**Background**

A small maker of school and hobby kits wants a DIY wireless two-wheel robot car with a handheld remote. Children of eight and up build it, see how it works, and then drive it indoors.

**Goals**

- The remote drives the car forward and back, steers it and turns it on the spot.
- It runs at 0.45 to 0.6 m/s on a smooth floor.
- It carries 0.1 kg and climbs a ramp of 1 in 10 with it.
- The remote works from 10 m away indoors. The car stops when the signal is lost, and doesn't obey another car's remote.
- A child assembles it and changes the car's cells with small hand tools, without soldering.

**Constraints**

- 3,000 kits a year; a cheap product.
- Car, over everything that sticks out: at most 220 mm long, 200 mm wide and 100 mm high, and 450 g with its cells.
- Remote: at most 160 x 125 x 75 mm, aerial included.
- The car runs on 9 V, from cells sold in any shop.
- A child who changes the car's cells leans on the middle of them with 50 N.
- A wheel held by hand must not burn out the electronics.
- Any cell small enough to swallow sits behind a lid that needs a tool.
- The drive's shaft takes common hobby wheels: 5.4 mm round, with two flats 3.7 mm apart.
- The maker's sheet stock varies by 0.2 mm either way in thickness.
- Every mould has to be paid back by a few thousand kits, so moulds stay small.

**Design reasoning**

**What the floor and the child ask of it**

I plan on 390 g for the car. With 0.1 kg aboard it weighs 4.8 N. The ramp takes a tenth of that, and I allow a twentieth for rolling: 4.8 x 0.15 = 0.72 N. On wheels of 33.5 mm radius that is 0.72 x 0.0335 / 2 = 0.012 N m each. Half a metre a second means about 140 rpm.

The hardest load is the child's 50 N. The cells are centred 20 mm ahead of the axle and the third support stands 137 mm ahead, so the support takes 7 N and each wheel 21 N.

**Two wheels and a ball**

Two driven wheels on one line steer by their difference and turn the car on the spot. The nose needs something that follows in any direction. A skid drags, and a swivelling wheel swings round at each reversal and pushes the nose aside. A bought 15 mm ball castor does neither. It hangs on two 26 mm brass posts.

The cells are the heaviest item. On the deck above the axle they press the driven tyres down, and a child can reach them. Under the plate they would have to go ahead of the motors, which shifts weight to the castor and means turning the car over to change them.

The chassis is a flat plate of 3 mm MDF, 180 x 125 mm, cut by laser. A moulded tub would need the largest mould in the kit.

**Motors that lie across the car**

A motor lying lengthwise needs a crown, bevel or worm gear to turn the corner. Laid across, parallel to the wheel shaft, it needs only spur gears, and it tucks inward under the plate. The motors' rear ends stay 21 mm apart, which leaves room for their leads.

Each is a size 130 motor, with 2.5 mN m stalled and 7,200 rpm under a light load at 6 V. Four stages of module 0.5 (10:30, 14:28, 12:30, 10:32) give 48:1:

- speed: 7,200 / 48 = 150 rpm, or 0.53 m/s
- stalled torque, with a tenth lost in each mesh: 0.0025 x 48 x 0.9⁴ = 0.079 N m
- running torque, at a quarter of that: 0.020 N m, against the 0.012 needed

Without the last stage the car would do 1.7 m/s, too fast for on-off buttons.

The gears are moulded, and every mesh pairs acetal with nylon, since unlike plastics wear each other less. All but the motor's pinion have their gate in a small well, so the stub can't rub on the next part. The ABS housing splits into two halves that mould without slides. A clear PP strap hooks over the motor.

**An axle that takes a child's weight**

The output gear and the hobby shaft are one acetal moulding. Its bearing in the outer half is short, so a 2.5 mm stainless pin pressed into it reaches to the inner half and spreads the support over 16 mm. The tread's middle is 16.4 mm outside the outer bearing. Where the pin leaves the gear, the stress is 21.3 x 16.4 x 10.3/16 / 1.53 mm³ = 147 MPa, which steel wire stands. The acetal is weakest where its flats begin: 21.3 x 16 / 10.4 mm³ = 33 MPa, about half its yield, but the step there is sharp and its notch isn't counted. It needs a radius.

**Hanging the gearboxes from sheet that varies**

Screws in the edge of MDF split it, and glue ends any repair. So each gearmotor bolts to an upright MDF bracket, which comes up through the plate and is locked by a flat key. Plate and key together measure 5.6 to 6.4 mm, and the bracket's window allows 6.5. A rubber band over the key and round the gearbox pulls with about 6 N and takes up the rest.

The wheel's load acts 32.5 mm outside the bracket and tries to splay it: 21.3 x 32.5 = 690 N mm. A cross brace, halved into both brackets, holds them upright.

**Wheels**

The hub is ABS, and two slides in its mould form the tyre's seats. The natural rubber tyre is cured round a loose core. Its beads are 1.1 mm smaller in diameter than their seats and drive by friction.

**Six cells and no firmware**

A 9 V block is lighter, but two running motors and the receiver board take 2 x 0.15 + 0.06 = 0.36 A, and its small cells sag under that. Six AA cells in series supply it more easily. They snap into a moulded PP tray with stamped brass contacts.

A microcontroller would add programming to every kit. Four buttons need only four bits, so an encoder chip in the remote and a decoder on the car drive an L293D bridge directly. The decoder's valid-signal pin enables the bridge, and an eight-way switch sets one of 256 addresses. These parts have places on the boards but aren't in the model yet.

The bridge gives 0.6 A a channel. An 11 ohm winding draws 6 / 11 = 0.55 A stalled; one of 5 ohm would draw 1.2 A. Each motor is also to have a resettable fuse, not modelled so far.

**A remote thin enough for small hands**

A 9 V block won't fit under a board on 10 mm posts. A flat box with two CR2032 cells, 7 mm high, does, and its screwed hatch opens through the MDF base. The clear acrylic top lies on the board. The remote sends only while a button is down, so it needs no switch. Its aerial is coiled to stay short.

**Wires**

The four motor leads pass a cable tie under the plate, which keeps any pull off the motors' tags, then come up through the left slot to a screw terminal. A rib under the tray pinches the two battery leads on the deck. The receiver's aerial runs forward and hooks under the nose.

**Putting it together**

Gearmotors, tray and boards come ready soldered. The builder bolts the gearmotors to their brackets, drops in the brace and pushes this frame up through the plate. Then come the keys, bands and castor. The tray goes on next, and its rear feet lock the keys. The receiver, wheels, cells and plug follow. The remote's board comes with its acrylic top on and its cell box wired. The box is stuck to the base, and the board is screwed to the posts. What the builder joins comes apart again with screwdriver, hex key and spanner, except the cable tie, which has to be cut, and the cell box, which is stuck to the remote's base.

**Checked against the brief**

- Forward, back, steering, turning on the spot: met, with two buttons for each wheel.
- Speed: 0.53 m/s by calculation at 6 V, but missed as the cells tire: at 1.2 V each the motors get 4.2 V, or 0.37 m/s at most. They need a regulated voltage and a bridge that loses less; to be tested on fresh and tired cells.
- Ramp with 0.1 kg: met by calculation, 0.012 of 0.020 N m.
- Reach of 10 m: to be tested.
- Stop on lost signal: met; there is no brake, and the gears' drag stops the car.
- Obeys only its own remote: met by the address, if cars that meet are set differently: 3,000 kits a year share 256. Two remotes sending at once can still jam each other.
- Assembly and cell change by a child: to be tested with children.
- Car's size: met, about 197 x 176 x 84 mm, including the loops of wire.
- Mass: met by estimate. The figure of 390 g has zinc-carbon cells; alkaline ones make it about 426 g of 450. To be weighed, and lightened if over.
- Remote: met, about 144 x 112 x 67 mm.
- 9 V from shop cells: met, six at 1.5 V.
- 50 N on the cells: the pin holds by calculation; the acetal shaft's notch has still to be worked out. The rest of the load path is to be tested, the MDF joints first, because the brace's prongs may see 17 MPa of MDF's 23, notch aside; they must be widened, and the brace set back so that they clear the rubber bands.
- Held wheel: to be tested. The current stays within the bridge's rating, but weak cells may not trip the fuse. The bridge's heat must be calculated for that case, and a fuse found that trips sooner.
- Small cells behind a tool: met.
- Hobby shaft: met, 5.4 and 3.7 mm at the root, with a slight draft.
- Sheet of 2.8 to 3.2 mm: met, with slots 3.3 mm wide and 6.5 mm for plate and key.
- Small moulds: met, the largest moulded piece is the tray, 93 mm long.
- Cost, and whether a few thousand kits pay back the eleven moulds: not costed, and due before any mould is ordered.

Some weak spots stay open. Thrown from full speed into reverse, a motor draws about 0.9 A for an instant, over the bridge's steady rating; it needs a pause between directions or a stronger bridge. Bearing play lets a wheel tilt slightly. The motor leads loop out beyond the left wheel and can catch, so they must be shortened or clipped in. The castor's shell clears the floor by only 4 mm, so this is a car for smooth floors.

design.py (build123d, millimetres) builds the pieces and their assembly, and ends with product, the parts list, where each made piece names the folder of its shop programs. Its other words: bodies: what moves as one, the first standing still; joins: how the copies of a body hold; joints: a tree, each at 0 in the pose drawn; couples: gears, screws, belts and cables; rolls: how it runs on the floor; cables: drawn only; order: each copy with the way it comes from, and how far; show: about six seconds of the product at work; slack: loose by nature, but captive; along: threaded on before the wire is fixed; beside: lies by the product; in_place: wound, tied or threaded where it sits; yearly: how many are made in a year; spec: the ratings, loads, sizes and flows of such a product; drives: what moves each axis; tools: tool points with their payload. Part 1 of 2:

FILE: design.py
"""Radio-controlled two-wheel robot car and its gamepad remote. X runs along the axle, Y forward, Z up from the floor."""
import math

from build123d import *


UP = (Align.CENTER, Align.CENTER, Align.MIN)
DOWN = (Align.CENTER, Align.CENTER, Align.MAX)
SIDES = (-1, 1)  # left, right
DRAFT = 1

# Chassis, cut from one sheet
SHEET, SHEET_SCATTER = 3, 0.2  # MDF comes that much thicker or thinner
PLAY = 0.3  # of a tab in its slot
SLOT = SHEET + PLAY
M25_HOLE, M25_CLOSE = 2.9, 2.7  # ISO 273: medium in cut pieces and boards, close in mouldings
AXLE_Z = 33.5
UNDER_Z = 46  # underside of the plate: a rubber band passes between it and the gearbox
DECK_Z = UNDER_Z + SHEET
PLATE_W, TAIL_W = 125, 90
NOSE_Y, WAIST_Y, TAIL_Y = 160, 40, -20
NOSE_R = 50
WIRE_SLOT_L, WIRE_SLOT_W, WIRE_SLOT_X, WIRE_SLOT_Y = 30, 14, 42.5, 95

# Motor mount: two brackets, a brace across them, a key through each bracket, and a rubber band from the key round the gearbox
BRACKET_X = 37  # outer face, where the gearbox seats
TENON_REAR, TENON_FRONT, TENON_UP = -16.5, 10.5, 7
SHOULDER = 3  # bears under the plate
MOUNT_DROP = 14  # below the axle
BRACE_Y = -12.5
BRACE_X, BRACE_TENON_X = 41.7, 24
BRACE_PRONG_X = 43.5  # under the plate, where the brace takes the brackets' splay
KEY_Y = 2.5
KEY_STEM_W, KEY_HEAD_L, KEY_HEAD_IN, KEY_HEAD_OUT = 12, 27, 41.9, 47.5
KEY_NECK_W = 10  # in the bracket's window
KEY_WINDOW_TOP = 2 * (SHEET + SHEET_SCATTER) + 0.1  # over the bracket's shoulders: plate and key fit at their thickest
BAND_X, BAND_W, BAND_T, BAND_SPAN = 44.8, 2, 1, 23.4  # as stretched

# Gearbox, in its own frame: X forward from the output shaft, Z outward from the bracket
BOX_REAR, BOX_FRONT, BOX_H, BOX_T = -10.5, 32, 22.5, 14
BOX_HALF = BOX_T / 2
BOX_WALL, BOX_FLOOR, BOX_R = 1.2, 1.3, 2
BOLTS = [(-7.6, s * 8.75) for s in SIDES]
CASE_SCREWS = [(28.7, s * 7.95) for s in SIDES]
CASE_SCREW_SEAT = 1.5  # plastic under the head
PEGS = [(5.25, s * 9.3) for s in SIDES]
PEG_D, PEG_L = 1.6, 2
SPIGOT_D, SPIGOT_L = 5.5, 2.8  # locates the gearbox in its bracket and holds the axle's inner bearing
PILOT_D, SHAFT_PILOT_D = 1.7, 1.3  # for tapping screws 2.2 and 1.7
PIN_D, IDLER_PIN_L, IDLER_PIN_Z = 2, 12, 1
PIN_BOSS_D, PIN_PLAY = 4.4, 0.1  # the idler pin slips into its seats
OUTPUT_PIN_D, OUTPUT_PIN_L, OUTPUT_PIN_Z = 2.5, 16, -1.5  # pressed into the output gear, it makes an axle that runs in both halves
PRESS, AXLE_PRESS = 0.06, 0.07  # of the pinion on its knurled shaft, and of the output gear on its plain pin
RUN = 0.2  # running play of moulded bores

# Gear train, 48 : 1. Each stage is (pinion teeth, wheel teeth)
MODULE, PRESSURE_ANGLE, SHIFT, BACKLASH = 0.5, 20, 0.3, 0.08
WHEEL_REACH = 0.1  # the wheels' teeth are that much longer, and stay in mesh when the bores' play is taken up
STAGES = [(10, 30), (14, 28), (12, 30), (10, 32)]
RATIO = math.prod(wheel / pinion for pinion, wheel in STAGES)
IDLER_X = MODULE * sum(STAGES[3]) / 2
MOTOR_X = IDLER_X + MODULE * sum(STAGES[0]) / 2
END_PLAY = 0.1
GATE_X, GATE_WELL_D, GATE_WELL_DEPTH = 3.4, 2.4, 0.5  # the stub of a gear's gate lies sunk, outside the ring that the gear runs on
PINION_Z, PINION_L = 2, 3.5
FIRST_Z, FIRST_WHEEL, FIRST_L = 2.6, 1.5, 3.6
SECOND_Z, SECOND_WHEEL, SECOND_L = 4.4, 1.6, 4
THIRD_Z, THIRD_WHEEL, THIRD_L = FIRST_Z + FIRST_L + END_PLAY, 1.8, 5.3
OUTPUT_Z, OUTPUT_WHEEL, OUTPUT_COLLAR = SECOND_Z + SECOND_L + END_PLAY, 2.6, 3.2
SHAFT_D, SHAFT_FLATS, SHAFT_OUT, SHAFT_GRIP = 5.4, 3.7, 9, 8  # the usual hobby gearmotor shaft

# Size 130 motor, its socket and its strap
MOTOR_OHMS = 11  # a fine winding, which the L293D can drive when stalled
CAN_D, CAN_FLATS, CAN_L, CAP_L, CAN_WALL = 20.1, 15.1, 20, 5, 0.5
MOTOR_L = CAN_L + CAP_L
MOTOR_BOSS_D, MOTOR_BOSS_L, MOTOR_SHAFT_D, MOTOR_SHAFT_L = 6.1, 1.6, 2, 9.4
TAG_X, TAG_Z, TAG_OUT = 5.7, -23, 10.5
CRIMP_W, CRIMP_L, CAN_HOLE_D, CAN_HOLE_Z = 3.4, 1.8, 2, -2
SOCKET_L, SOCKET_D, SOCKET_FLATS = 10, 22.6, 17.6
LUG_W, LUG_OUT, LUG_Z, LUG_L = 4, 1.1, -6, 2.5
STRAP_W, STRAP_T, STRAP_TIP = 9.6, 0.9, -3
STRAP_HOLE, STRAP_LEAD_IN = MOTOR_BOSS_D + 0.4, 0.5

# Wheel, in its own frame: Z outward from the middle of the tread
WHEEL_X = 68
TYRE_R, TYRE_W, TREAD_DEPTH, TREAD_PITCHES = AXLE_Z, 26, 0.8, 25
GROOVE_W, SHOULDER_GAP, SIDE_GROOVE_Z, CHEVRON_SWEEP, CROWN_R = 1.6, 2.6, 7, 3, 27
SIDEWALL_R, SMOOTH_R = TYRE_R - 6, TYRE_R - 4.5  # where the tyre is widest, and where its smooth sidewall meets the shoulder blocks
TYRE_WALL, STRETCH = 1.8, 1.1  # the beads are that much smaller than their seats
RIM_W, LIP_D, LIP_W, RIM_BORE = 25, 51.5, 1.2, 46.6
WELL_D, BEAD_W = 49.7, 2.2
SPOKES, SPOKE_W, SPOKE_Z, SPOKE_T = 5, 6, 8.5, 2
RIB_T, RIB_AT_BOSS, RIB_AT_RIM, RIM_STEP = 1.2, 8, 3, 0.6
BOSS_D, SCREW_WELL_D, BOSS_FLOOR = 9.5, 5.2, 1.5
SHAFT_END_Z = BRACKET_X + BOX_T + SHAFT_OUT - WHEEL_X

# Ball castor under the nose, on two posts
CASTOR_FRONT_Y = 157
CASTOR_PITCH, CASTOR_HOLE_D, CASTOR_H, CASTOR_FLANGE, BALL_D = 40, 4, 20, 1, 15
CASTOR_Y = CASTOR_FRONT_Y - CASTOR_PITCH / 2
CASTOR_HOLES = [(0, CASTOR_Y + s * CASTOR_PITCH / 2) for s in (1, -1)]
CASTOR_POST_L = UNDER_Z - CASTOR_H

# Battery holder, for six IEC R6 (AA) cells
CELL_D, CELL_L, CELL_PITCH, CELLS = 14.3, 50.3, 15, 6
TRAY_W, TRAY_L, TRAY_H, TRAY_Y = 57.5, 92.8, 15, 20.3
TRAY_END, TRAY_WALL, TRAY_FLOOR = 1.4, 1.5, 1.4
TRAY_Z = DECK_Z + SLOT  # the tray stands on its feet, over the keys and the brace
TRAY_SIDE_H, TRAY_CLIP_W = 11, 16
FOOT_D = 6
FEET = [(s * 20, y) for y in (KEY_Y, 57.8) for s in SIDES]
CELL_Z = TRAY_FLOOR + CELL_D / 2
ROWS = [((CELLS - 1) / 2 - k) * CELL_PITCH for k in range(CELLS)]  # from the front
CONTACT_X = TRAY_W / 2 - TRAY_END
DIVIDERS = [y - CELL_PITCH / 2 for y in ROWS[:-1]]
DIVIDER_T, DIVIDER_TOP = 1.4, CELL_Z - 2.5  # ribs that tie the end walls together, as high as the largest cells allow
CATCH_Z = CELL_Z + 3.5  # underside of what the cells snap under
CATCH_L, CATCH_HEAD, CATCH_NECK = 6, 2, 0.8  # a springy finger over each end of a divider
CLIP_LIP = 0.8  # on the tongues of the front and rear walls
CONTACT_T, CONTACT_D, CONTACT_TAIL, TAIL_HALF, SOLDER_EYE = 0.3, 7.5, 9.8, 1.8, 1.2
LINK_HALF = [(DIVIDER_T / 2 + 0.1, CELL_Z - DIVIDER_TOP - 0.05, 0.15), (DIVIDER_T / 2 + 0.1, CONTACT_D / 2, 0.5), ((CELL_PITCH + CONTACT_D) / 2, CONTACT_D / 2, 3.5)]  # x, y, radius
LINK_HALF += [(x, -y, radius) for x, y, radius in LINK_HALF[::-1]]
LINK_CORNERS = LINK_HALF + [(-x, -y, radius) for x, y, radius in LINK_HALF]
TAG_HALF = [(TAIL_HALF, -CONTACT_TAIL - TAIL_HALF, 1.2), (TAIL_HALF, -CELL_D / 2, 0.2), (CONTACT_D / 2, -CELL_D / 2, 0.5), (CONTACT_D / 2, CONTACT_D / 2, 3.5)]
TAG_CORNERS = TAG_HALF + [(-x, y, radius) for x, y, radius in TAG_HALF[::-1]]
RIVET_D, RIVET_HOLE, RIVET_RECESS, STUD_H = 2, 2.1, 0.4, 0.8
SPRING_WIRE, SPRING_PRESS = 0.5, 0.15
PLUS_X = CONTACT_X - CONTACT_T - STUD_H
LEAD_D = 1.5
GRIP_Y, GRIP_XS, GRIP_SQUEEZE = 46, (-26.3, -23.3), 0.2  # a rib under the tray pinches the red and the black lead on the deck

# A tie under the receiver takes any pull on the four motor leads off the motors' tags
TIE_X, TIE_Y, TIE_W, TIE_T, TIE_SPAN = -12, 80, 2.5, 1, 4 * LEAD_D

# Receiver board; its parts stand at (x, y, turn) from the board's middle
PCB = 1.6
PITCH = 2.54
RX_W, RX_L, RX_Y = 62, 68, 103
RX_SPACER, SPACER_STUD, SPACER_THREAD = 6, 6, 4.5
RX_Z = DECK_Z + RX_SPACER
RX_HOLES = [(s * 27.3, t * 30.3) for t in SIDES for s in SIDES]
RX_INLET = (-16.8, 26.5, 180)
RX_TERMINAL = (-16.3, -9, -90)
RX_RADIO = (24, -0.5, 90)
RX_AERIAL = (24, -25, 0)
RX_DECODER = (0.9, 16.4, 180)
RX_ADDRESS = (3.3, 27, 180)
RX_BRIDGE = (1.7, -9.8, 0)
RX_LAMPS = [(17, 5.2, 0), (17, 0, 0)]
RX_SWITCH = (19, 26.5, -90)
RX_AERIAL_D, AERIAL_BEND = 1.4, 4
RX_AERIAL_PATH = [(0, 0, -3), (0, 0, 8), (-7.5, 3.5, 10.5), (-8.5, 15, 12), (-11, 25, 12), (-11.5, 35, 12), (-18.5, 54, 11), (-21.5, 70, 3), (-25, 79, -1), (-25, 85, -2), (-25, 85, -15.5)]
RX_AERIAL_PATH += [(-36, 76, -15.5), (-74, 56, -15.5)]  # tucked under the nose, it makes up a quarter wave of 173

# Bought parts on the boards
INLET_PINS = [(s * 1.25, 0) for s in SIDES]  # JST XH, two poles
INLET_H, PLUG_H = 7, 9.5
TERMINAL_PINS = [(5 * (k - 1.5), 0) for k in range(4)]
TERMINAL_FRONT, TERMINAL_BACK, TERMINAL_H, TERMINAL_CAGE = 4, 3.6, 10, 3.8
RX_RADIO_PINS = [((k - 7.5) * PITCH, 0) for k in (0, 1, 2, 3, 12, 13, 14, 15)]
TX_RADIO_PINS = [((k - 1.5) * PITCH, 0) for k in range(4)]
HEADER_H, PIN_BELOW = 2.5, 3
SWITCH_L, SWITCH_W, SWITCH_H, SWITCH_TRAVEL, SWITCH_HOLE = 12.7, 6.9, 8, 4, 1.6
LEVER_L, LEVER_W, LEVER_H = 4, 3, 4
SWITCH_PINS = [(k * 4.7, 0) for k in (-1, 0, 1)]
BUTTON_W, BUTTON_BODY_H, BUTTON_H, BUTTON_D, BUTTON_TRAVEL = 12, 3.5, 6, 6.8, 0.3
BUTTON_PINS = [(s * 6.25, t * 2.5) for t in SIDES for s in SIDES]

# Remote, which lies beside the car; in its own frame at the middle of its board
REMOTE_AT, REMOTE_TURN = (200, -110), 36
PAN_HEAD_H = 2.1
REMOTE_POST_L = 10
TX_W, TX_L = 82, 61
TX_Z = SHEET + REMOTE_POST_L
TX_HOLES = [(s * 38, t * 27.5) for t in SIDES for s in SIDES]
TX_BUTTONS = [(s * 29.3, y, 0) for s in SIDES for y in (8, -19)]
TX_INLET = (-25, 23.5, 0)
TX_CELL_PADS = (-9.5, 17.5, 0)
CELL_PADS = [(s * 1.75, 0) for s in SIDES]
CELL_LEAD_D = 1.1
TX_RADIO = (3, 19.5, 0)
TX_AERIAL = (-10.5, 22.8, 0)
TX_ENCODER = (-1, -3, 0)
TX_ADDRESS = (-1, -13.6, 0)
TX_LAMP = (16.5, 17.2, 0)
TX_AERIAL_D, TX_AERIAL_STEM = 1.2, 21
COIL_R, COIL_PITCH, COIL_TURNS, COIL_KNEE_R = 4.6, 7.5, 4, 2
PAD_CROWN = [(-25, 31.5), (0, 36), (25, 31.5)]
PAD_TRIGGER = [(25, 31.5), (28.5, 37), (33, 41.3), (42, 43), (50, 41), (52.3, 37), (53, 32.5)]
PAD_GRIP = [(53, 32.5), (59, 26), (63, 17), (66.5, -2), (69.5, -25), (71.5, -46), (71, -55), (67, -63), (62, -66.5), (56, -68), (50.5, -66.5), (45.5, -62), (39.5, -52.5), (30, -41), (22, -32.5)]
PAD_THUMB = [(22, -32.5), (13.5, -35.5), (5, -31)]
PARTS_WINDOW = [(-17, -19), (15, -19), (15, 4), (4, 4), (4, 14.5), (11.5, 14.5), (11.5, 26.5), (-14, 26.5), (-14, 4), (-17, 4)]
COIN_BOX_L, COIN_BOX_W, COIN_BOX_H = 56, 30, 7
HATCH_L, HATCH_W, HATCH_H, HATCH_R = 49, 23, 2.5, 4


def spot(place, z=0):
    x, y, turn = place
    return Location((x, y, z), (0, 0, turn))


def pins_at(place, pins):
    return [tuple((spot(place) * Pos(x, y)).position)[:2] for x, y in pins]


# ---------------------------------------------------------------- chassis

def make_chassis_plate():
    with BuildPart() as plate:
        with BuildSketch() as outline:
            with Locations((0, WAIST_Y)):
                Rectangle(PLATE_W, NOSE_Y - WAIST_Y, align=(Align.CENTER, Align.MIN))
                Rectangle(TAIL_W, WAIST_Y - TAIL_Y, align=(Align.CENTER, Align.MAX))
            fillet(outline.vertices().group_by(Axis.Y)[-1], NOSE_R)
            with Locations(*[(s * WIRE_SLOT_X, WIRE_SLOT_Y) for s in SIDES]):
                SlotOverall(WIRE_SLOT_L, WIRE_SLOT_W, rotation=90, mode=Mode.SUBTRACT)
            with Locations(*[(s * (BRACKET_X - SHEET / 2), (TENON_REAR + TENON_FRONT) / 2) for s in SIDES]):
                Rectangle(SLOT, TENON_FRONT - TENON_REAR + PLAY, mode=Mode.SUBTRACT)
            with Locations(*[(s * (BRACE_X + BRACE_TENON_X) / 2, BRACE_Y) for s in SIDES]):
                Rectangle(BRACE_X - BRACE_TENON_X + PLAY, SLOT, mode=Mode.SUBTRACT)
            band_rear, band_front = BOX_REAR - BAND_T, KEY_Y + BAND_SPAN / 2 + BAND_T
            with Locations(*[(s * BAND_X, (band_rear + band_front) / 2) for s in SIDES]):  # the band goes down here, under the key's head
                Rectangle(BAND_W + PLAY, band_front - band_rear + PLAY, mode=Mode.SUBTRACT)
            with Locations(*[(TIE_X + s * (TIE_SPAN + TIE_W) / 2, TIE_Y) for s in SIDES]):
                Rectangle(TIE_W, TIE_W + 1, mode=Mode.SUBTRACT)
            with Locations(*CASTOR_HOLES, *FEET, *[(x, RX_Y + y) for x, y in RX_HOLES]):
                Circle(M25_HOLE / 2, mode=Mode.SUBTRACT)
        extrude(amount=SHEET)
    return plate.part


def make_motor_bracket():
    """X forward and Y up from the axle."""
    under, deck = UNDER_Z - AXLE_Z, DECK_Z - AXLE_Z
    with BuildPart() as bracket:
        with BuildSketch() as outline:
            with Locations((TENON_REAR - SHOULDER, -MOUNT_DROP)):
                Rectangle(TENON_FRONT - TENON_REAR + 2 * SHOULDER, MOUNT_DROP + under, align=Align.MIN)
            fillet(outline.vertices().group_by(Axis.Y)[0], 2)
            with Locations((TENON_FRONT, under)):
                Rectangle(TENON_FRONT - BRACE_Y, SHEET + TENON_UP, align=(Align.MAX, Align.MIN))
                Rectangle(TENON_FRONT - TENON_REAR, 2 * SHEET, align=(Align.MAX, Align.MIN))  # behind the brace it ends flush with it
            chamfer(outline.vertices().group_by(Axis.Y)[-1] + outline.vertices().sort_by_distance((TENON_REAR, deck + SHEET, 0))[:1], 0.5)
            with Locations((KEY_Y, under + KEY_WINDOW_TOP)):
                Rectangle(KEY_NECK_W + PLAY, KEY_WINDOW_TOP - SHEET + PLAY, align=(Align.CENTER, Align.MAX), mode=Mode.SUBTRACT)
            with Locations((BRACE_Y, 0)):  # halving joint with the brace
                Rectangle(SLOT, deck + TENON_UP, align=(Align.CENTER, Align.MIN), mode=Mode.SUBTRACT)
            with Locations((MOTOR_X, 0)):  # clears the motor's socket
                Circle(SOCKET_D / 2 + 0.5, mode=Mode.SUBTRACT)
            with Locations(*BOLTS):
                Circle(M25_HOLE / 2, mode=Mode.SUBTRACT)
            Circle((SPIGOT_D + PLAY) / 2, mode=Mode.SUBTRACT)
        extrude(amount=SHEET)
    return bracket.part


def make_cross_brace():
    """X along the axle and Y up from it."""
    under = UNDER_Z - AXLE_Z
    with BuildPart() as brace:
        with BuildSketch() as outline:
            with Locations((0, -MOUNT_DROP)):
                Rectangle(2 * BRACE_PRONG_X, MOUNT_DROP + under, align=(Align.CENTER, Align.MIN))
            fillet(outline.vertices().group_by(Axis.Y)[0], 2)
            with Locations(*[(s * (BRACE_X + BRACE_TENON_X) / 2, under) for s in SIDES]):
                Rectangle(BRACE_X - BRACE_TENON_X, 2 * SHEET, align=(Align.CENTER, Align.MIN))
            chamfer(outline.vertices().group_by(Axis.Y)[-1], 0.5)
            with Locations(*[(s * (BRACKET_X - SHEET / 2), 0) for s in SIDES]):
                Rectangle(SLOT, MOUNT_DROP, align=(Align.CENTER, Align.MAX), mode=Mode.SUBTRACT)
        extrude(amount=SHEET)
    return brace.part


def make_bracket_key():
    """X outward from the car's centre line."""
    foot_x = FEET[1][0]
    tip = foot_x - FOOT_D
    with BuildPart() as key:
        with BuildSketch() as outline:
            with Locations((KEY_HEAD_IN, 0)):
                Rectangle(KEY_HEAD_IN - tip, KEY_NECK_W, align=(Align.MAX, Align.CENTER))
                Rectangle(KEY_HEAD_IN - BRACKET_X - PLAY / 2, KEY_STEM_W, align=(Align.MAX, Align.CENTER))  # its shoulders stop on the bracket
                Rectangle(KEY_HEAD_OUT - KEY_HEAD_IN, KEY_HEAD_L, align=(Align.MIN, Align.CENTER))
            chamfer(outline.vertices().group_by(Axis.X)[0], 1)
            with Locations(*[(BAND_X, s * KEY_HEAD_L / 2) for s in SIDES]):
                Rectangle(BAND_W + PLAY, KEY_HEAD_L - BAND_SPAN, mode=Mode.SUBTRACT)
            with Locations((foot_x, 0)):  # a foot of the battery tray locks the key
                Circle(FOOT_D / 2 + PLAY, mode=Mode.SUBTRACT)
        extrude(amount=SHEET)
    return key.part


def make_rubber_band():
    """Y forward and Z up from the axle. It runs over the key's head and round the gearbox, and pulls with about 3 N in each leg:
    the bracket's shoulders stay up against the plate, and the key down on it, whatever the sheet's thickness."""
    top, half = DECK_Z + SHEET - AXLE_Z, BOX_H / 2
    rear, front = KEY_Y - BAND_SPAN / 2, KEY_Y + BAND_SPAN / 2
    with BuildSketch() as held:
        Polygon((BOX_REAR, -half), (BOX_FRONT, -half), (BOX_FRONT, half), (front, half), (front, top), (rear, top), (BOX_REAR, half - BOX_R), align=None)
        fillet(held.vertices().group_by(Axis.Y)[0] + held.vertices().sort_by_distance((BOX_FRONT, half, 0))[:1], BOX_R)
        fillet(held.vertices().sort_by_distance((front, half, 0))[0], BAND_T + PLAY)
    with BuildPart() as band:
        with BuildSketch(Plane.YZ):
            add(offset(held.sketch, BAND_T, mode=Mode.PRIVATE))
            add(held.sketch, mode=Mode.SUBTRACT)
        extrude(amount=BAND_W / 2, both=True)
    return band.part


# ---------------------------------------------------------------- gearmotor

def gear_outline(teeth, shift):
    """Involute teeth with round roots, the first one on +X."""
    angle = math.radians(PRESSURE_ANGLE)
    pitch_r = MODULE * teeth / 2
    base_r = pitch_r * math.cos(angle)
    tip_r = pitch_r + MODULE * (1 + shift) + (WHEEL_REACH if shift < 0 else 0)
    root_r = pitch_r - MODULE * (1.25 - shift) - (WHEEL_REACH if shift > 0 else 0)
    thickness = MODULE * (math.pi / 2 + 2 * shift * math.tan(angle)) - BACKLASH / 2

    def half_angle(r):
        roll = math.acos(base_r / r)
        return thickness / (2 * pitch_r) + math.tan(angle) - angle - math.tan(roll) + roll

    def polar(r, a):
        return r * math.cos(a), r * math.sin(a)

    foot_r, step = root_r + MODULE / 4, 2 * math.pi / teeth
    flank = (base_r, (base_r + tip_r) / 2, tip_r)
    with BuildLine() as tooth:
        for s in SIDES:
            ThreePointArc(*[polar(r, s * half_angle(r)) for r in flank])
            Line(*[polar(r, s * half_angle(base_r)) for r in (foot_r, base_r)])
        ThreePointArc(*[polar(tip_r, s * half_angle(tip_r)) for s in (-1, 0, 1)])
        ThreePointArc(polar(foot_r, half_angle(base_r)), polar(root_r, step / 2), polar(foot_r, step - half_angle(base_r)))
    with BuildSketch() as outline:
        make_face([edge.rotate(Axis.Z, 360 * k / teeth) for k in range(teeth) for edge in tooth.edges()])
    return outline.sketch


def make_motor_pinion():
    with BuildPart() as pinion:
        extrude(gear_outline(STAGES[0][0], SHIFT), amount=PINION_L)
        Cylinder((MOTOR_SHAFT_D - PRESS) / 2, PINION_L, align=UP, mode=Mode.SUBTRACT)  # pressed over the shaft's knurl
        Cone(MOTOR_SHAFT_D / 2 + 0.25, MOTOR_SHAFT_D / 2 - 0.15, 0.4, align=UP, mode=Mode.SUBTRACT)
    return pinion.part


def gate_well():
    """In a wheel's flat face, which lies on Z = 0."""
    with BuildPart() as well:
        with Locations((GATE_X, 0, 0)):
            Cone(GATE_WELL_D / 2, GATE_WELL_D / 2 - 0.2, GATE_WELL_DEPTH, align=UP)
    return well.part


def compound_gear(stage, wheel_t, length, pin_d):
    """The wheel of one stage, with the pinion of the next on top of it."""
    with BuildPart() as gear:
        extrude(gear_outline(STAGES[stage][1], -SHIFT), amount=wheel_t)
        extrude(gear_outline(STAGES[stage + 1][0], SHIFT), amount=length)
        Cylinder((pin_d + RUN) / 2, length, align=UP, mode=Mode.SUBTRACT)
        Cone(pin_d / 2 + 0.4, pin_d / 2, 0.4, align=UP, mode=Mode.SUBTRACT)
        add(gate_well(), mode=Mode.SUBTRACT)
    return gear.part


def make_first_gear():
    return compound_gear(0, FIRST_WHEEL, FIRST_L, PIN_D)


def make_second_gear():
    return compound_gear(1, SECOND_WHEEL, SECOND_L, OUTPUT_PIN_D)


def make_third_gear():
    return compound_gear(2, THIRD_WHEEL, THIRD_L, PIN_D)


def flatted_round(diameter, flats, z=0, x=0):
    """The section of the motor, and of the wheel shaft."""
    with BuildSketch(Plane.XY.offset(z)) as outline:
        with Locations((x, 0)):
            Circle(diameter / 2)
            Rectangle(diameter + 1, flats, mode=Mode.INTERSECT)
    return outline.sketch


def make_output_gear():
    length = BOX_T + SHAFT_OUT - OUTPUT_Z
    with BuildPart() as gear:
        extrude(gear_outline(STAGES[3][1], -SHIFT), amount=OUTPUT_WHEEL)
        Cylinder(SHAFT_D / 2 + 0.8, OUTPUT_COLLAR, align=UP)
        Cone(SHAFT_D / 2 + 0.07, SHAFT_D / 2 + 0.01, length - SHAFT_GRIP, align=UP)
        extrude(flatted_round(SHAFT_D, SHAFT_FLATS, length - SHAFT_GRIP), amount=SHAFT_GRIP, taper=DRAFT / 2)
        chamfer(gear.edges().group_by(Axis.Z)[-1], 0.3)
        Cylinder((OUTPUT_PIN_D - AXLE_PRESS) / 2, OUTPUT_PIN_Z + OUTPUT_PIN_L - OUTPUT_Z, align=UP, mode=Mode.SUBTRACT)  # pressed on until the pin meets the floor
        Cone(OUTPUT_PIN_D / 2 + 0.3, OUTPUT_PIN_D / 2 - 0.1, 0.4, align=UP, mode=Mode.SUBTRACT)
        Cone(SHAFT_PILOT_D / 2 - 0.11, SHAFT_PILOT_D / 2 + 0.03, length, align=UP, mode=Mode.SUBTRACT)
        add(gate_well(), mode=Mode.SUBTRACT)
    return gear.part


def gear_pin(diameter, length):
    with BuildPart() as pin:
        Cylinder(diameter / 2, length, align=UP)
        chamfer(pin.edges().filter_by(GeomType.CIRCLE), 0.2)
    return pin.part


def make_idler_pin():
    return gear_pin(PIN_D, IDLER_PIN_L)


def make_output_pin():
    return gear_pin(OUTPUT_PIN_D, OUTPUT_PIN_L)


def box_outline(inset=0):
    """The gearbox at its seam."""
    with BuildSketch(Plane.XY.offset(BOX_HALF)) as outline:
        with Locations(((BOX_REAR + BOX_FRONT) / 2, 0)):
            RectangleRounded(BOX_FRONT - BOX_REAR - 2 * inset, BOX_H - 2 * inset, BOX_R - inset)
    return outline.sketch


def gearbox_shell(screw_boss_r):
    """What both halves share: a cup with its floor on Z = 0, and columns for bolts, screws and pegs."""
    with BuildPart() as shell:
        extrude(box_outline(), amount=BOX_HALF, dir=(0, 0, -1), taper=DRAFT)
        chamfer(shell.edges().group_by(Axis.Z)[0], 0.4)
        with BuildPart(mode=Mode.SUBTRACT) as room:
            extrude(box_outline(BOX_WALL), amount=BOX_HALF - BOX_FLOOR, dir=(0, 0, -1), taper=DRAFT)
            fillet(room.edges().group_by(Axis.Z)[0], 0.4)
            for places, radius in ((BOLTS, 2.25), (CASE_SCREWS, screw_boss_r), (PEGS, 1.85)):
                with Locations(*places):
                    Cone(radius + 0.1, radius, BOX_HALF, align=UP, mode=Mode.SUBTRACT)
        with Locations(*BOLTS):
            Cone(M25_CLOSE / 2, M25_CLOSE / 2 + 0.07, BOX_HALF, align=UP, mode=Mode.SUBTRACT)
    return shell.part


def lug_windows():
    """The way of the steel that forms the catching faces of the strap's lugs."""
    with BuildPart() as windows:
        with Locations(*[(MOTOR_X, s * (SOCKET_FLATS + LUG_OUT - 0.1) / 2, LUG_Z) for s in SIDES]):
            Box(LUG_W, LUG_OUT + 0.1, BOX_FLOOR + 0.5 - LUG_Z, align=UP)
    return windows.part


def make_gearbox_base():
    lug_in = SOCKET_FLATS / 2
    with BuildPart() as base:
        add(gearbox_shell(2.7))
        Cone(SPIGOT_D / 2 - 0.1, SPIGOT_D / 2, SPIGOT_L, align=DOWN)
        bearing = (0, OUTPUT_PIN_D + RUN, OUTPUT_PIN_Z - 2 * END_PLAY, SECOND_Z)
        seat = (IDLER_X, PIN_D + PIN_PLAY, IDLER_PIN_Z, FIRST_Z)
        for x, bore, floor, top in (bearing, seat):  # their bosses also carry the gears
            with Locations((x, 0, 0)):
                Cone(PIN_BOSS_D / 2 + 0.1, PIN_BOSS_D / 2, top - END_PLAY, align=UP)
            with Locations((x, 0, floor)):
                Cone(bore / 2, bore / 2 + (top - floor) / 100, top - floor, align=UP, mode=Mode.SUBTRACT)
            with Locations((x, 0, top - END_PLAY)):
                Cone(bore / 2 - 0.1, bore / 2 + 0.25, 0.35, align=DOWN, mode=Mode.SUBTRACT)
        extrude(flatted_round(SOCKET_D, SOCKET_FLATS, x=MOTOR_X), amount=SOCKET_L, dir=(0, 0, -1), taper=DRAFT / 2)
        with BuildSketch(Plane.YZ.offset(MOTOR_X)):  # lugs for the strap, with a ramp toward the motor's end
            Polygon((lug_in - 0.3, LUG_Z), (lug_in - 0.3, LUG_Z - LUG_L), (lug_in, LUG_Z - LUG_L), (lug_in + LUG_OUT, LUG_Z - 0.7), (lug_in + LUG_OUT, LUG_Z), align=None)
            mirror(about=Plane.YZ)
        extrude(amount=LUG_W / 2, both=True)
        extrude(flatted_round(CAN_D + 0.3, CAN_FLATS + 0.3, -SOCKET_L, MOTOR_X), amount=SOCKET_L, taper=DRAFT / 2, mode=Mode.SUBTRACT)
        extrude(flatted_round(CAN_D + 0.9, CAN_FLATS + 0.9, -SOCKET_L, MOTOR_X), amount=0.6, taper=30, mode=Mode.SUBTRACT)
        add(lug_windows(), mode=Mode.SUBTRACT)
        with Locations((MOTOR_X, 0, 0)):
            Cylinder(MOTOR_BOSS_D / 2 + 0.25, BOX_FLOOR, align=UP, mode=Mode.SUBTRACT)  # the pinion passes too
        with Locations(*[(x, y, BOX_HALF) for x, y in CASE_SCREWS]):
            Cone(PILOT_D / 2 - 0.03, PILOT_D / 2 + 0.03, BOX_HALF - 1, align=DOWN, mode=Mode.SUBTRACT)
            Cone(PILOT_D / 2 - 0.1, PILOT_D / 2 + 0.3, 0.4, align=DOWN, mode=Mode.SUBTRACT)
        with Locations(*[(x, y, BOX_HALF) for x, y in PEGS]):
            Cylinder((PEG_D + 0.15) / 2, PEG_L + 1, align=DOWN, mode=Mode.SUBTRACT)
    return base.part


def make_gearbox_cover():
    """Its outer face lies on Z = 0."""
    bearing_top = BOX_T - OUTPUT_Z - OUTPUT_COLLAR - 2 * END_PLAY
    seat_top = BOX_T - THIRD_Z - THIRD_L - END_PLAY
    with BuildPart() as cover:
        add(gearbox_shell(3.1))
        Cone(SHAFT_D / 2 + 1.5, SHAFT_D / 2 + 1.4, bearing_top, align=UP)
        Cone(SHAFT_D / 2 + 1.3, SHAFT_D / 2 + 1.5, 0.6, align=DOWN)  # ring round the shaft
        Cylinder((SHAFT_D + RUN) / 2 + 0.03, BOX_T, mode=Mode.SUBTRACT)
        with Locations((0, 0, bearing_top)):
            Cone(SHAFT_D / 2, SHAFT_D / 2 + 0.4, 0.4, align=DOWN, mode=Mode.SUBTRACT)
        with Locations((IDLER_X, 0, 0)):
            Cone(PIN_BOSS_D / 2 + 0.1, PIN_BOSS_D / 2, seat_top, align=UP)
        with Locations((IDLER_X, 0, IDLER_PIN_Z - END_PLAY)):
            Cylinder((PIN_D + PIN_PLAY) / 2, seat_top, align=UP, mode=Mode.SUBTRACT)
        with Locations((IDLER_X, 0, seat_top)):
            Cone(PIN_D / 2, PIN_D / 2 + 0.35, 0.35, align=DOWN, mode=Mode.SUBTRACT)
        with Locations(*CASE_SCREWS):
            Cone(2.3, 2.2, BOX_HALF - CASE_SCREW_SEAT, align=UP, mode=Mode.SUBTRACT)
            Cylinder(1.2, BOX_HALF, align=UP, mode=Mode.SUBTRACT)
        with Locations(*[(x, y, BOX_HALF) for x, y in PEGS]):
            Cylinder(PEG_D / 2, PEG_L, align=UP)
        chamfer(cover.edges().group_by(Axis.Z)[-1], 0.3)
    return cover.part


def strap_block(thickness):
    """The motor as the strap goes round it, grown by that thickness."""
    with BuildPart() as block:
        with BuildSketch(Plane.XY.offset(STRAP_TIP)):
            Rectangle(STRAP_W, SOCKET_FLATS + 0.1 + 2 * thickness)
        extrude(amount=MOTOR_L + STRAP_TIP + thickness, dir=(0, 0, -1), taper=0.6)
        fillet(block.edges().group_by(Axis.Z)[0].filter_by(Axis.X), 1 + thickness)
    return block.part


def make_motor_strap():
    """In the motor's frame."""
    with BuildPart() as strap:
        add(strap_block(STRAP_T))
        add(strap_block(0), mode=Mode.SUBTRACT)
        with Locations((0, 0, LUG_Z + RUN)):  # room to click over the lugs
            Box(LUG_W + 0.4, BOX_H, LUG_L + RUN + 0.4, align=DOWN, mode=Mode.SUBTRACT)
        with Locations((0, 0, -MOTOR_L)):
            Cylinder(STRAP_HOLE / 2, STRAP_T, align=DOWN, mode=Mode.SUBTRACT)
            Cone(STRAP_HOLE / 2, STRAP_HOLE / 2 + STRAP_LEAD_IN, STRAP_LEAD_IN, align=DOWN, mode=Mode.SUBTRACT)  # finds the motor's rear boss
    return strap.part


def make_motor_can():
    """The front face lies on Z = 0, and the shaft points to +Z."""
    with BuildPart() as can:
        extrude(flatted_round(CAN_D, CAN_FLATS), amount=-CAN_L)
        fillet(can.edges().group_by(Axis.Z)[-1], 0.9)
        extrude(flatted_round(CAN_D - 2 * CAN_WALL, CAN_FLATS - 2 * CAN_WALL, -CAN_L), amount=CAN_L - CAN_WALL, mode=Mode.SUBTRACT)
        Cylinder(MOTOR_BOSS_D / 2, MOTOR_BOSS_L, align=UP)  # holds the front bush
        Cylinder(MOTOR_SHAFT_D / 2 + 0.03, 4 * MOTOR_BOSS_L, mode=Mode.SUBTRACT)
        with Locations((0, 0, CAN_HOLE_Z)):
            Cylinder(CAN_HOLE_D / 2, CAN_D + 1, rotation=(0, 90, 0), mode=Mode.SUBTRACT)
        with Locations((0, 0, -CAN_L)):  # notches, where it is crimped to the end cap
            Box(CAN_D + 1, CRIMP_W, CRIMP_L, align=UP, mode=Mode.SUBTRACT)
    return can.part


def make_motor_magnets():
    with BuildPart() as magnets:
        with BuildSketch(Plane.XY.offset(-3)):
            Circle(CAN_D / 2 - CAN_WALL)
            Rectangle(CAN_D, CAN_FLATS - 3, mode=Mode.INTERSECT)
            Circle(6.7, mode=Mode.SUBTRACT)
            Rectangle(8, CAN_D, mode=Mode.SUBTRACT)
        extrude(amount=-12)
    return magnets.part


def make_motor_brush():
    """A leaf on the commutator, which ends in a solder tag."""
    with BuildPart() as brush:
        with BuildSketch():
            Polygon((1.75, 1.5), (1.75, -4), (TAG_X - 0.15, -4), (TAG_X - 0.15, -TAG_OUT), (TAG_X + 0.15, -TAG_OUT), (TAG_X + 0.15, -3.7), (2.05, -3.7), (2.05, 1.5), align=None)
        extrude(amount=1, both=True)
        with Locations((TAG_X, 1.2 - TAG_OUT, 0)):
            Cylinder(0.5, 1, rotation=(0, 90, 0), mode=Mode.SUBTRACT)
    return brush.part


BRUSHES = [Location((0, 0, TAG_Z), (0, turn, 0)) for turn in (0, 180)]


def make_motor_end_cap():
    with BuildPart() as cap:
        extrude(flatted_round(CAN_D, CAN_FLATS, -CAN_L), amount=-CAP_L)
        fillet(cap.edges().group_by(Axis.Z)[0], 0.8)
        extrude(flatted_round(CAN_D - 3, CAN_FLATS - 3, -CAN_L), amount=1 - CAP_L, mode=Mode.SUBTRACT)
        with Locations((0, 0, -MOTOR_L)):
            Cylinder(MOTOR_BOSS_D / 2, MOTOR_BOSS_L, align=DOWN)  # rear bush
            Cylinder(MOTOR_SHAFT_D / 2 + 0.03, 4 * MOTOR_BOSS_L, mode=Mode.SUBTRACT)
        with Locations(*[(s * CAN_D / 2, 0, -CAN_L) for s in SIDES]):  # grooves for the crimps
            Box(3 * CAN_WALL, CRIMP_W, CRIMP_L + 1, align=DOWN, mode=Mode.SUBTRACT)
        with Locations(*BRUSHES):
            add(make_motor_brush(), mode=Mode.SUBTRACT)
    return cap.part


def make_motor_rotor():
    with BuildPart() as rotor:
        with BuildSketch(Plane.XY.offset(-4.5)):  # three-pole stack
            Circle(6.3)
            Circle(5.3, mode=Mode.SUBTRACT)
            with PolarLocations(6, 3, start_angle=60):
                Rectangle(3, 2, mode=Mode.SUBTRACT)
            with PolarLocations(2.9, 3):
                Rectangle(5.8, 1.6)
        extrude(amount=-9)
        with Locations((0, 0, -9)), PolarLocations(3.3, 3):  # windings
            Box(2.6, 4.6, 13)
        with Locations((0, 0, -0.6)):
            Cylinder(1.75, MOTOR_L - 1.7, align=DOWN)  # sleeve and commutator
        with Locations((0, 0, MOTOR_SHAFT_L)):
            Cylinder(MOTOR_SHAFT_D / 2, MOTOR_SHAFT_L + MOTOR_L + MOTOR_BOSS_L, align=DOWN)  # its end is knurled, 2.1 over the crests
        chamfer(rotor.edges().group_by(Axis.Z)[-1], 0.2)
    return rotor.part


# ---------------------------------------------------------------- wheel

def make_wheel_hub():
    half, lip, well, bore = RIM_W / 2, LIP_D / 2, WELL_D / 2, RIM_BORE / 2
    seat_out = half - LIP_W
    seat_in = seat_out - BEAD_W - 0.1
    face = SPOKE_Z + SPOKE_T
    boss_end = SHAFT_END_Z - SHAFT_GRIP
    with BuildPart() as hub:
        with BuildSketch(Plane.XZ):
            outer = [(lip, half), (lip, seat_out), (well, seat_out), (well, seat_in), (lip, seat_in), (lip, seat_in - 1), (well, seat_in - 1)]
            step = [(bore + 0.85, half), (bore + 0.8, half - RIM_STEP), (bore + 0.1, half - RIM_STEP)]
            Polygon((bore + 0.25, -half), *[(r, -z) for r, z in outer], *outer[::-1], *step, (bore, face), (bore, SPOKE_Z), align=None)
            Polygon((0, boss_end), (BOSS_D / 2 - 0.5, boss_end), (BOSS_D / 2 - 0.1, boss_end + 0.4), (BOSS_D / 2 + 0.15, face), (0, face), align=None)
        revolve(axis=Axis.Z)
        with BuildSketch(Plane.XY.offset(SPOKE_Z)):
            Circle(bore + 0.5)
            with BuildSketch(mode=Mode.SUBTRACT) as windows:
                Circle(bore - 0.8)
                with PolarLocations(bore / 2, SPOKES):
                    Rectangle(bore, SPOKE_W, mode=Mode.SUBTRACT)
                corners = windows.vertices().sort_by_distance((0, 0, 0))
                fillet(corners[:SPOKES], 5)
                fillet(windows.vertices().sort_by_distance((0, 0, 0))[-2 * SPOKES:], 1.2)
        extrude(amount=SPOKE_T)
        with BuildPart(mode=Mode.PRIVATE) as rib:  # one behind each spoke, rising toward the boss
            inner, root = BOSS_D / 2 - 1, SPOKE_Z - RIB_AT_BOSS
            with BuildSketch(Plane.YZ.offset(inner)):
                Polygon((-RIB_T / 2, SPOKE_Z), (0.1 - RIB_T / 2, root), (RIB_T / 2 - 0.1, root), (RIB_T / 2, SPOKE_Z), align=None)
            extrude(amount=bore + 0.5 - inner)
            with BuildSketch(Plane.XZ):
                Polygon((inner, root), (bore + 0.5, root), (bore + 0.5, SPOKE_Z - RIB_AT_RIM), align=None)
            extrude(amount=RIB_T, both=True, mode=Mode.SUBTRACT)
        with PolarLocations(0, SPOKES):
            add(rib.part)
        with Locations((0, 0, SHAFT_END_Z + BOSS_FLOOR)):
            Cone(SCREW_WELL_D / 2, SCREW_WELL_D / 2 + 0.2, face - SHAFT_END_Z - BOSS_FLOOR, align=UP, mode=Mode.SUBTRACT)
        Cylinder(1, RIM_W, mode=Mode.SUBTRACT)
        extrude(flatted_round(SHAFT_D + 0.15, SHAFT_FLATS + 0.15, boss_end), amount=SHAFT_GRIP, taper=DRAFT / 2, mode=Mode.SUBTRACT)
        extrude(flatted_round(SHAFT_D + 0.9, SHAFT_FLATS + 0.9, boss_end), amount=0.8, taper=30, mode=Mode.SUBTRACT)
    return hub.part


def tyre_profile(depth):
    """Points on the tyre's skin, that far under the tread: crown, shoulder and sidewall."""
    shoulder_z = TYRE_W / 2 - 3.5
    drop = CROWN_R - math.sqrt(CROWN_R ** 2 - shoulder_z ** 2)
    return [(TYRE_R - depth, 0), (TYRE_R - drop - 0.95 * depth, shoulder_z - depth / 3), (TYRE_R - drop - 1.6 - 0.65 * depth, TYRE_W / 2 - 1.2 - 0.7 * depth), (SIDEWALL_R, TYRE_W / 2 - depth)]


def tyre_skin(depth, foot):
    """The section out to that skin; foot leads on from the sidewall to the rim."""
    crown, shoulder, corner, side = tyre_profile(depth)
    with BuildSketch(Plane.XZ) as section:
        with BuildLine():
            ThreePointArc((shoulder[0], -shoulder[1]), crown, shoulder)
            for s in SIDES:
                ThreePointArc(*[(r, s * z) for r, z in (shoulder, corner, side)])
                Polyline(*[(r, s * z) for r, z in (side, *foot)])
            Line(foot[-1], (foot[-1][0], -foot[-1][1]))
        make_face()
    return section.sketch


def make_tyre():
    bead_r, bead_out = (WELL_D - STRETCH) / 2, RIM_W / 2 - LIP_W
    over_lip = LIP_D / 2 + 0.1
    step = 360 / TREAD_PITCHES
    tread = tyre_skin(0, [(SIDEWALL_R, TYRE_W / 2 - 1.5)])
    with BuildPart() as shoulder_blocks:
        with BuildSketch(Plane.XZ):
            add(Plane.XZ.to_local_coords(tread))
            edge = SIDE_GROOVE_Z + GROOVE_W / 2  # this wall of the groove leans outward
            Polygon((TYRE_R, edge + 0.7), (SIDEWALL_R, edge - 2.2), (SIDEWALL_R, 2.2 - edge), (TYRE_R, -edge - 0.7), align=None, mode=Mode.SUBTRACT)
            Rectangle(2 * TYRE_R, 2 * SIDE_GROOVE_Z, mode=Mode.SUBTRACT)
            Rectangle(2 * SMOOTH_R, 2 * TYRE_W, mode=Mode.SUBTRACT)
        revolve(axis=Axis.Z, revolution_arc=step - math.degrees(SHOULDER_GAP / TYRE_R))
    with BuildPart() as chevron:
        with BuildSketch(Plane.YZ.offset(TYRE_R - 2.5)):
            run, near, far = math.radians(step) * TYRE_R - GROOVE_W, GROOVE_W / 2, SIDE_GROOVE_Z - GROOVE_W / 2
            back = -(run + CHEVRON_SWEEP) / 2
            with BuildLine():
                flanks = [SagittaArc((y, near), (y + CHEVRON_SWEEP, far), 0.25) for y in (back, back + run)]
                for end in (0, 1):
                    Line(flanks[0] @ end, flanks[1] @ end)
            make_face()
            mirror(about=Plane.XZ)
        extrude(amount=3)
        revolve(tread.rotate(Axis.Z, -step), Axis.Z, 2 * step, mode=Mode.INTERSECT)
    with BuildPart() as sidewalls:
        with BuildSketch(Plane.XZ):
            add(Plane.XZ.to_local_coords(tyre_skin(0, [(over_lip, RIM_W / 2 - 0.1)])))
            Rectangle(2 * SMOOTH_R, 2 * TYRE_W, mode=Mode.INTERSECT)
        revolve(axis=Axis.Z)
    with BuildPart() as tyre:
        revolve(tyre_skin(TREAD_DEPTH, [(over_lip, RIM_W / 2 - 0.1), (over_lip, bead_out), (bead_r, bead_out)]), Axis.Z)
        add(sidewalls.part)
        with PolarLocations(0, TREAD_PITCHES):
            add(shoulder_blocks.part.solids() + chevron.part.solids())
        revolve(tyre_skin(TREAD_DEPTH + TYRE_WALL, [(over_lip, bead_out - BEAD_W), (bead_r - 1, bead_out - BEAD_W)]), Axis.Z, mode=Mode.SUBTRACT)
    return tyre.part


# ---------------------------------------------------------------- castor

def make_castor_shell():
    """The flange's top lies on Z = 0."""
    centre = BALL_D / 2 - CASTOR_H
    with BuildPart() as shell:
        with BuildSketch():
            Circle(16)
            with Locations(*[(0, s * CASTOR_PITCH / 2) for s in SIDES]):
                Circle(4)
            make_hull()
            with Locations(*[(0, s * CASTOR_PITCH / 2) for s in SIDES]):
                Circle(CASTOR_HOLE_D / 2, mode=Mode.SUBTRACT)
        extrude(amount=-CASTOR_FLANGE)
        with BuildSketch(Plane.XZ) as cup:
            Polygon((0, 0), (0, centre - 3.5), (8, centre - 3.5), (12.5, centre + 1), (12.5, 0), align=None)
            fillet(cup.vertices().group_by(Axis.X)[-1].sort_by(Axis.Y)[0], 4)
        revolve(axis=Axis.Z)
        with Locations((0, 0, centre)):
            Sphere(BALL_D / 2 + 0.05, mode=Mode.SUBTRACT)  # the bed of small balls
    return shell.part


def make_castor_ball():
    with BuildPart() as ball:
        Sphere(BALL_D / 2)
    return ball.part


# ---------------------------------------------------------------- battery holder

def tray_room():
    with BuildPart() as room:
        with BuildSketch(Plane.XY.offset(TRAY_H)):
            RectangleRounded(2 * CONTACT_X + 0.2, TRAY_L - 2 * TRAY_WALL, 0.8)
        extrude(amount=TRAY_H - TRAY_FLOOR, dir=(0, 0, -1), taper=DRAFT / 2)
    return room.part


def tray_notches():
    """Finger notches, either side of a tongue in the front and rear walls."""
    inner, outer = TRAY_CLIP_W / 2, CONTACT_X - 3
    with BuildPart() as notches:
        with BuildSketch(Plane.XZ):
            Polygon((inner + 0.7, TRAY_SIDE_H), (outer - 0.7, TRAY_SIDE_H), (outer, TRAY_H), (inner, TRAY_H), align=None)
            mirror(about=Plane.YZ)
        extrude(amount=TRAY_L, both=True)
    return notches.part


def catch_windows():
    """The way of the steel that reaches through the end walls, between each divider and its catch."""
    with BuildPart() as windows:
        with Locations(*[(s * (CONTACT_X - CATCH_L / 2 + 1), y, DIVIDER_TOP) for s in SIDES for y in DIVIDERS]):
            Box(CATCH_L + 2, DIVIDER_T, CATCH_Z - DIVIDER_TOP, align=UP)
    return windows.part


def lip_windows():
    """The way of the steel that reaches through the floor, under the tongues' lips."""
    wall = TRAY_L / 2 - TRAY_WALL
    with BuildPart() as windows:
        with BuildSketch(Plane.YZ):
            Polygon((wall - 2, 0), (wall + 0.1, 0), (wall - 0.02, CATCH_Z), (wall - 1.2, CATCH_Z), align=None)
            mirror(about=Plane.YZ)
        extrude(amount=TRAY_CLIP_W / 2, both=True)
    return windows.part


def cell_catch():
    """It stands out from an end wall toward -X, and its head overhangs the cells on both sides."""
    head, neck = DIVIDER_T / 2, CATCH_NECK / 2
    with BuildPart() as catch:
        with Locations((0.5, 0, CATCH_Z)):
            Box(CATCH_L + 0.5, CATCH_NECK, TRAY_H - CATCH_Z, align=(Align.MAX, Align.CENTER, Align.MIN))
        with BuildSketch(Plane.YZ.offset(-CATCH_L)):
            Polygon((-head, CATCH_Z), (head, CATCH_Z), (head, CATCH_Z + 0.5), (neck, TRAY_H), (-neck, TRAY_H), (-head, CATCH_Z + 0.5), align=None)
        extrude(amount=CATCH_HEAD)
    return catch.part

def make_battery_tray():
    """The underside of its floor lies on Z = 0."""
    feet = [(x, y - TRAY_Y) for x, y in FEET]
    wall, foot_h = TRAY_L / 2 - TRAY_WALL, TRAY_Z - DECK_Z
    with BuildPart() as tray:
        with BuildSketch(Plane.XY.offset(TRAY_H)):
            RectangleRounded(TRAY_W + 0.12, TRAY_L, 2)
        extrude(amount=TRAY_H, dir=(0, 0, -1), taper=DRAFT / 2)
        add(tray_room(), mode=Mode.SUBTRACT)
        add(tray_notches(), mode=Mode.SUBTRACT)
        with BuildSketch(Plane.XY.offset(DIVIDER_TOP)):
            with Locations(*[(0, y) for y in DIVIDERS]):
                Rectangle(2 * CONTACT_X + TRAY_END, DIVIDER_T)
        extrude(amount=DIVIDER_TOP - TRAY_FLOOR, dir=(0, 0, -1), taper=-DRAFT / 2)
        with Locations(*[Location((s * CONTACT_X, y, 0), (0, 0, 90 - 90 * s)) for s in SIDES for y in DIVIDERS]):
            add(cell_catch())
        with BuildSketch(Plane.YZ):  # lips, with a lead-in
            Polygon((wall - CLIP_LIP, CATCH_Z), (wall + 0.5, CATCH_Z), (wall + 0.5, TRAY_H), (wall - CLIP_LIP / 2, TRAY_H), (wall - CLIP_LIP, CATCH_Z + 1), align=None)
            mirror(about=Plane.YZ)
        extrude(amount=TRAY_CLIP_W / 2, both=True)
        add([catch_windows(), lip_windows()], mode=Mode.SUBTRACT)
        with Locations(*feet):
            Cone(FOOT_D / 2 - 0.1, FOOT_D / 2, foot_h, align=DOWN)
        with BuildSketch():  # cord grip
            with Locations((sum(GRIP_XS) / 2, GRIP_Y - TRAY_Y)):
                Rectangle(GRIP_XS[1] - GRIP_XS[0] + LEAD_D + 2 * TRAY_END - 1, TRAY_END)
        extrude(amount=foot_h, dir=(0, 0, -1), taper=DRAFT)
        with Locations(*[(x, GRIP_Y - TRAY_Y, -foot_h) for x in GRIP_XS]):
            Box(LEAD_D, 2 * TRAY_END, LEAD_D - GRIP_SQUEEZE, align=UP, mode=Mode.SUBTRACT)
        with Locations(*[(x, y, TRAY_FLOOR) for x, y in feet]):
            CounterSinkHole(M25_CLOSE / 2, 2.8, depth=5, counter_sink_angle=90)
        with Locations(*[contact_place(s, y) for s in SIDES for y in ROWS]):
            Cylinder(RIVET_HOLE / 2, 3 * TRAY_END, mode=Mode.SUBTRACT)
            with Locations((0, 0, RIVET_RECESS - TRAY_END)):
                Cylinder(2.5, 1, align=DOWN, mode=Mode.SUBTRACT)
        with Locations(*[(-CONTACT_X, y, 0) for y in (ROWS[0], ROWS[-1])]):  # slots that locate the tags, whose eyes lie under the floor
            Box(1, 2 * TAIL_HALF + RUN, TRAY_FLOOR, align=(Align.MIN, Align.CENTER, Align.MIN), mode=Mode.SUBTRACT)
    return tray.part


def contact_place(side, y):
    """On the inside of an end wall: Z into the tray, X along the wall."""
    return Plane((side * CONTACT_X, y, CELL_Z), x_dir=(0, -side, 0), z_dir=(-side, 0, 0)).location


def contact_plate(corners, holes):
    with BuildPart() as plate:
        with BuildSketch() as outline:
            Polygon(*[(x, y) for x, y, radius in corners], align=None)
            for x, y, radius in corners:
                fillet(outline.vertices().sort_by_distance((x, y, 0))[0], radius)
            for place, diameter in holes:
                with Locations(place):
                    Circle(diameter / 2, mode=Mode.SUBTRACT)
        extrude(amount=CONTACT_T, dir=(0, 0, 1))
    return plate.part


def make_contact_link():
    """Either way up, a notch sets it astride a divider, in line with the rivet holes."""
    return contact_plate(LINK_CORNERS, [((s * CELL_PITCH / 2, 0), RIVET_HOLE) for s in SIDES])


def make_contact_tag():
    """Its shoulders stand on the tray's floor."""
    return contact_plate(TAG_CORNERS, [((0, 0), RIVET_HOLE), ((0, -CONTACT_TAIL), SOLDER_EYE)])


def make_cell_spring():
    """A conical spring as fitted, with a flat eye for its rivet."""
    low = CONTACT_T + SPRING_WIRE / 2
    high = CONTACT_X + PLUS_X - CELL_L - SPRING_WIRE / 2 + SPRING_PRESS
    eye = [(1.32, low)] * 7 + [(r, low) for r in (1.5, 2.1, 2.8, 3.3)]
    cone = [(3.4 - 1.4 * k / 24, low + (high - low) * min(k / 21, 1)) for k in range(25)]
    with BuildPart() as spring:
        with BuildLine():
            wire = Spline(*[(r * math.cos(k * math.pi / 4), r * math.sin(k * math.pi / 4), z) for k, (r, z) in enumerate(eye + cone)])
        with BuildSketch(Plane(wire @ 0, z_dir=wire % 0)):
            Circle(SPRING_WIRE / 2)
        sweep()
    return spring.part


def rivet(grip_top, head_d, head_h, solid):
    """As set: its head on grip_top, its rolled end in the wall's recess."""
    end = RIVET_RECESS - TRAY_END
    with BuildPart() as part:
        with Locations((0, 0, grip_top)):
            Cylinder(head_d / 2, head_h, align=UP)
            fillet(part.edges().group_by(Axis.Z)[-1], head_h * 0.7)
            Cylinder(RIVET_D / 2, grip_top - end, align=DOWN)
        with Locations((0, 0, end)):
            Cylinder(1.4, 0.35, align=DOWN)
            Cylinder(RIVET_D / 2 - 0.3, 2 if solid else 6, mode=Mode.SUBTRACT)
    return part.part


def make_spring_rivet():
    return rivet(CONTACT_T + SPRING_WIRE, 3, 0.3, False)


def make_contact_stud():
    return rivet(CONTACT_T, 4, STUD_H, True)


def make_cell():
    with BuildPart() as cell:
        Cylinder(CELL_D / 2, CELL_L - 1.2, align=UP)
        chamfer(cell.edges().filter_by(GeomType.CIRCLE), 0.4)
        Cylinder(2.55, CELL_L, align=UP)
    return cell.part


# ---------------------------------------------------------------- boards and their bought parts

def bare_board(width, length, mounting, lead_holes):
    with BuildPart() as board:
        with BuildSketch():
            RectangleRounded(width, length, 0.5)
            for places, diameter in [(mounting, M25_HOLE), *lead_holes]:
                with Locations(*places):
                    Circle(diameter / 2, mode=Mode.SUBTRACT)
        extrude(amount=PCB)
    return board.part


def make_receiver_board():
    return bare_board(RX_W, RX_L, RX_HOLES, [(pins_at(RX_INLET, INLET_PINS) + pins_at(RX_RADIO, RX_RADIO_PINS), 1), (pins_at(RX_TERMINAL, TERMINAL_PINS), 1.3),
                                             (pins_at(RX_SWITCH, SWITCH_PINS), SWITCH_HOLE), ([RX_AERIAL[:2]], RX_AERIAL_D + 0.2)])


def make_transmitter_board():
    buttons = [hole for place in TX_BUTTONS for hole in pins_at(place, BUTTON_PINS)]
    return bare_board(TX_W, TX_L, TX_HOLES, [(pins_at(TX_INLET, INLET_PINS) + pins_at(TX_RADIO, TX_RADIO_PINS), 1), (buttons + pins_at(TX_CELL_PADS, CELL_PADS), 1.3), ([TX_AERIAL[:2]], TX_AERIAL_D + 0.2)])


def make_power_inlet():
    with BuildPart() as inlet:
        with Locations((0, -0.5, 0)):
            Box(7.4, 5.75, INLET_H, align=UP)
        with Locations((0, -0.5, 1.8)):
            Box(5.9, 4.3, INLET_H, align=UP, mode=Mode.SUBTRACT)
        with Locations((0, 2.2, 3)):  # keyway
            Box(3.6, 1.5, INLET_H, align=UP, mode=Mode.SUBTRACT)
        with Locations(*[(x, y, -PIN_BELOW) for x, y in INLET_PINS]):
            Box(0.64, 0.64, PIN_BELOW + 6, align=UP)
    return inlet.part


def make_power_plug():
    with BuildPart() as plug:
        with Locations((0, -0.5, 1.8)):
            Box(5.8, 4.2, PLUG_H - 1.8, align=UP)
        chamfer(plug.edges().group_by(Axis.Z)[0], 0.3)
        with Locations((0, -0.5, PLUG_H)):
            Box(7.3, 4.2, 1, align=DOWN)
        with Locations((0, 1.9, 3.2)):  # key
            Box(3.3, 0.8, PLUG_H - 3.2, align=UP)
        with Locations(*INLET_PINS):
            Box(0.6, 0.6, 6.5, align=UP, mode=Mode.SUBTRACT)  # the contacts grip the pins
        with Locations(*[(x, y, PLUG_H) for x, y in INLET_PINS]):
            Box(1.8, 2.2, 1.5, align=DOWN, mode=Mode.SUBTRACT)
    return plug.part


def make_power_switch_body():
    with BuildPart() as body:
        Box(SWITCH_L - 0.4, SWITCH_W - 0.4, SWITCH_H, align=UP)
        with Locations((0, 0, SWITCH_H)):
            Box(SWITCH_L, SWITCH_W, SWITCH_H - 0.8, align=DOWN)  # steel frame
            Box(LEVER_L + SWITCH_TRAVEL + 0.2, LEVER_W + 0.2, 1, align=DOWN, mode=Mode.SUBTRACT)
        with Locations(*SWITCH_PINS):
            Box(1.2, 0.4, PIN_BELOW, align=DOWN)
    return body.part


def make_power_switch_lever():
    """Switched on."""
    with BuildPart() as lever:
        with Locations((-SWITCH_TRAVEL / 2, 0, SWITCH_H + LEVER_H)):
            Box(LEVER_L, LEVER_W, LEVER_H + 0.95, align=DOWN)
    return lever.part


def make_terminal_housing():
    """The wires enter from -Y."""
    with BuildPart() as housing:
        with BuildSketch(Plane.YZ):
            Polygon((-TERMINAL_FRONT, 0), (TERMINAL_BACK, 0), (TERMINAL_BACK, 6.4), (TERMINAL_BACK - 0.4, TERMINAL_H), (1.4 - TERMINAL_FRONT, TERMINAL_H), (-TERMINAL_FRONT, 6.4), align=None)
        extrude(amount=10, both=True)
        with Locations(*TERMINAL_PINS):
            with Locations((0, -TERMINAL_FRONT, 1.2)):
                Box(TERMINAL_CAGE, TERMINAL_FRONT + 2.4, 5.2, align=(Align.CENTER, Align.MIN, Align.MIN), mode=Mode.SUBTRACT)
            with Locations((0, 0, 6)):
                Cylinder(1.9, TERMINAL_H, align=UP, mode=Mode.SUBTRACT)
            Cylinder(0.55, 4, mode=Mode.SUBTRACT)
    return housing.part


def make_terminal_clamp():
    with BuildPart() as clamp:
        with Locations((0, 0, 1.2)):
            Box(TERMINAL_CAGE, 4.8, 5.2, align=UP)
            Cylinder(0.5, 5, align=DOWN)
        with Locations((0, 0, 2)):
            Box(TERMINAL_CAGE - 1.4, 6, 3.2, align=UP, mode=Mode.SUBTRACT)
        with Locations((0, 0, 2 + LEAD_D)):  # screw, down on the wire
            Cylinder(1.25, 4.4 - LEAD_D, align=UP)
        with Locations((0, 0, 6.4)):
            Cylinder(1.8, 1.8, align=UP)
        with Locations((0, 0, 8.2)):
            Box(4, 0.6, 1.6, mode=Mode.SUBTRACT)
    return clamp.part


def radio_card(length, height, pins, chips):
    """A small board on edge, on a row of pins; its parts (x, z, width, height, depth) face -Y."""
    with BuildPart() as card:
        with Locations((0, 0, HEADER_H)):
            Box(length, 1, height, align=UP)
        with Locations(*pins):
            Box(PITCH, PITCH, HEADER_H, align=UP)
            Box(0.64, 0.64, PIN_BELOW, align=DOWN)
    with BuildPart() as parts:
        for x, z, width, high, depth in chips:
            with Locations((x, -0.5, HEADER_H + z)):
                Box(width, depth, high, align=(Align.CENTER, Align.MAX, Align.CENTER))
    return card.part, parts.part
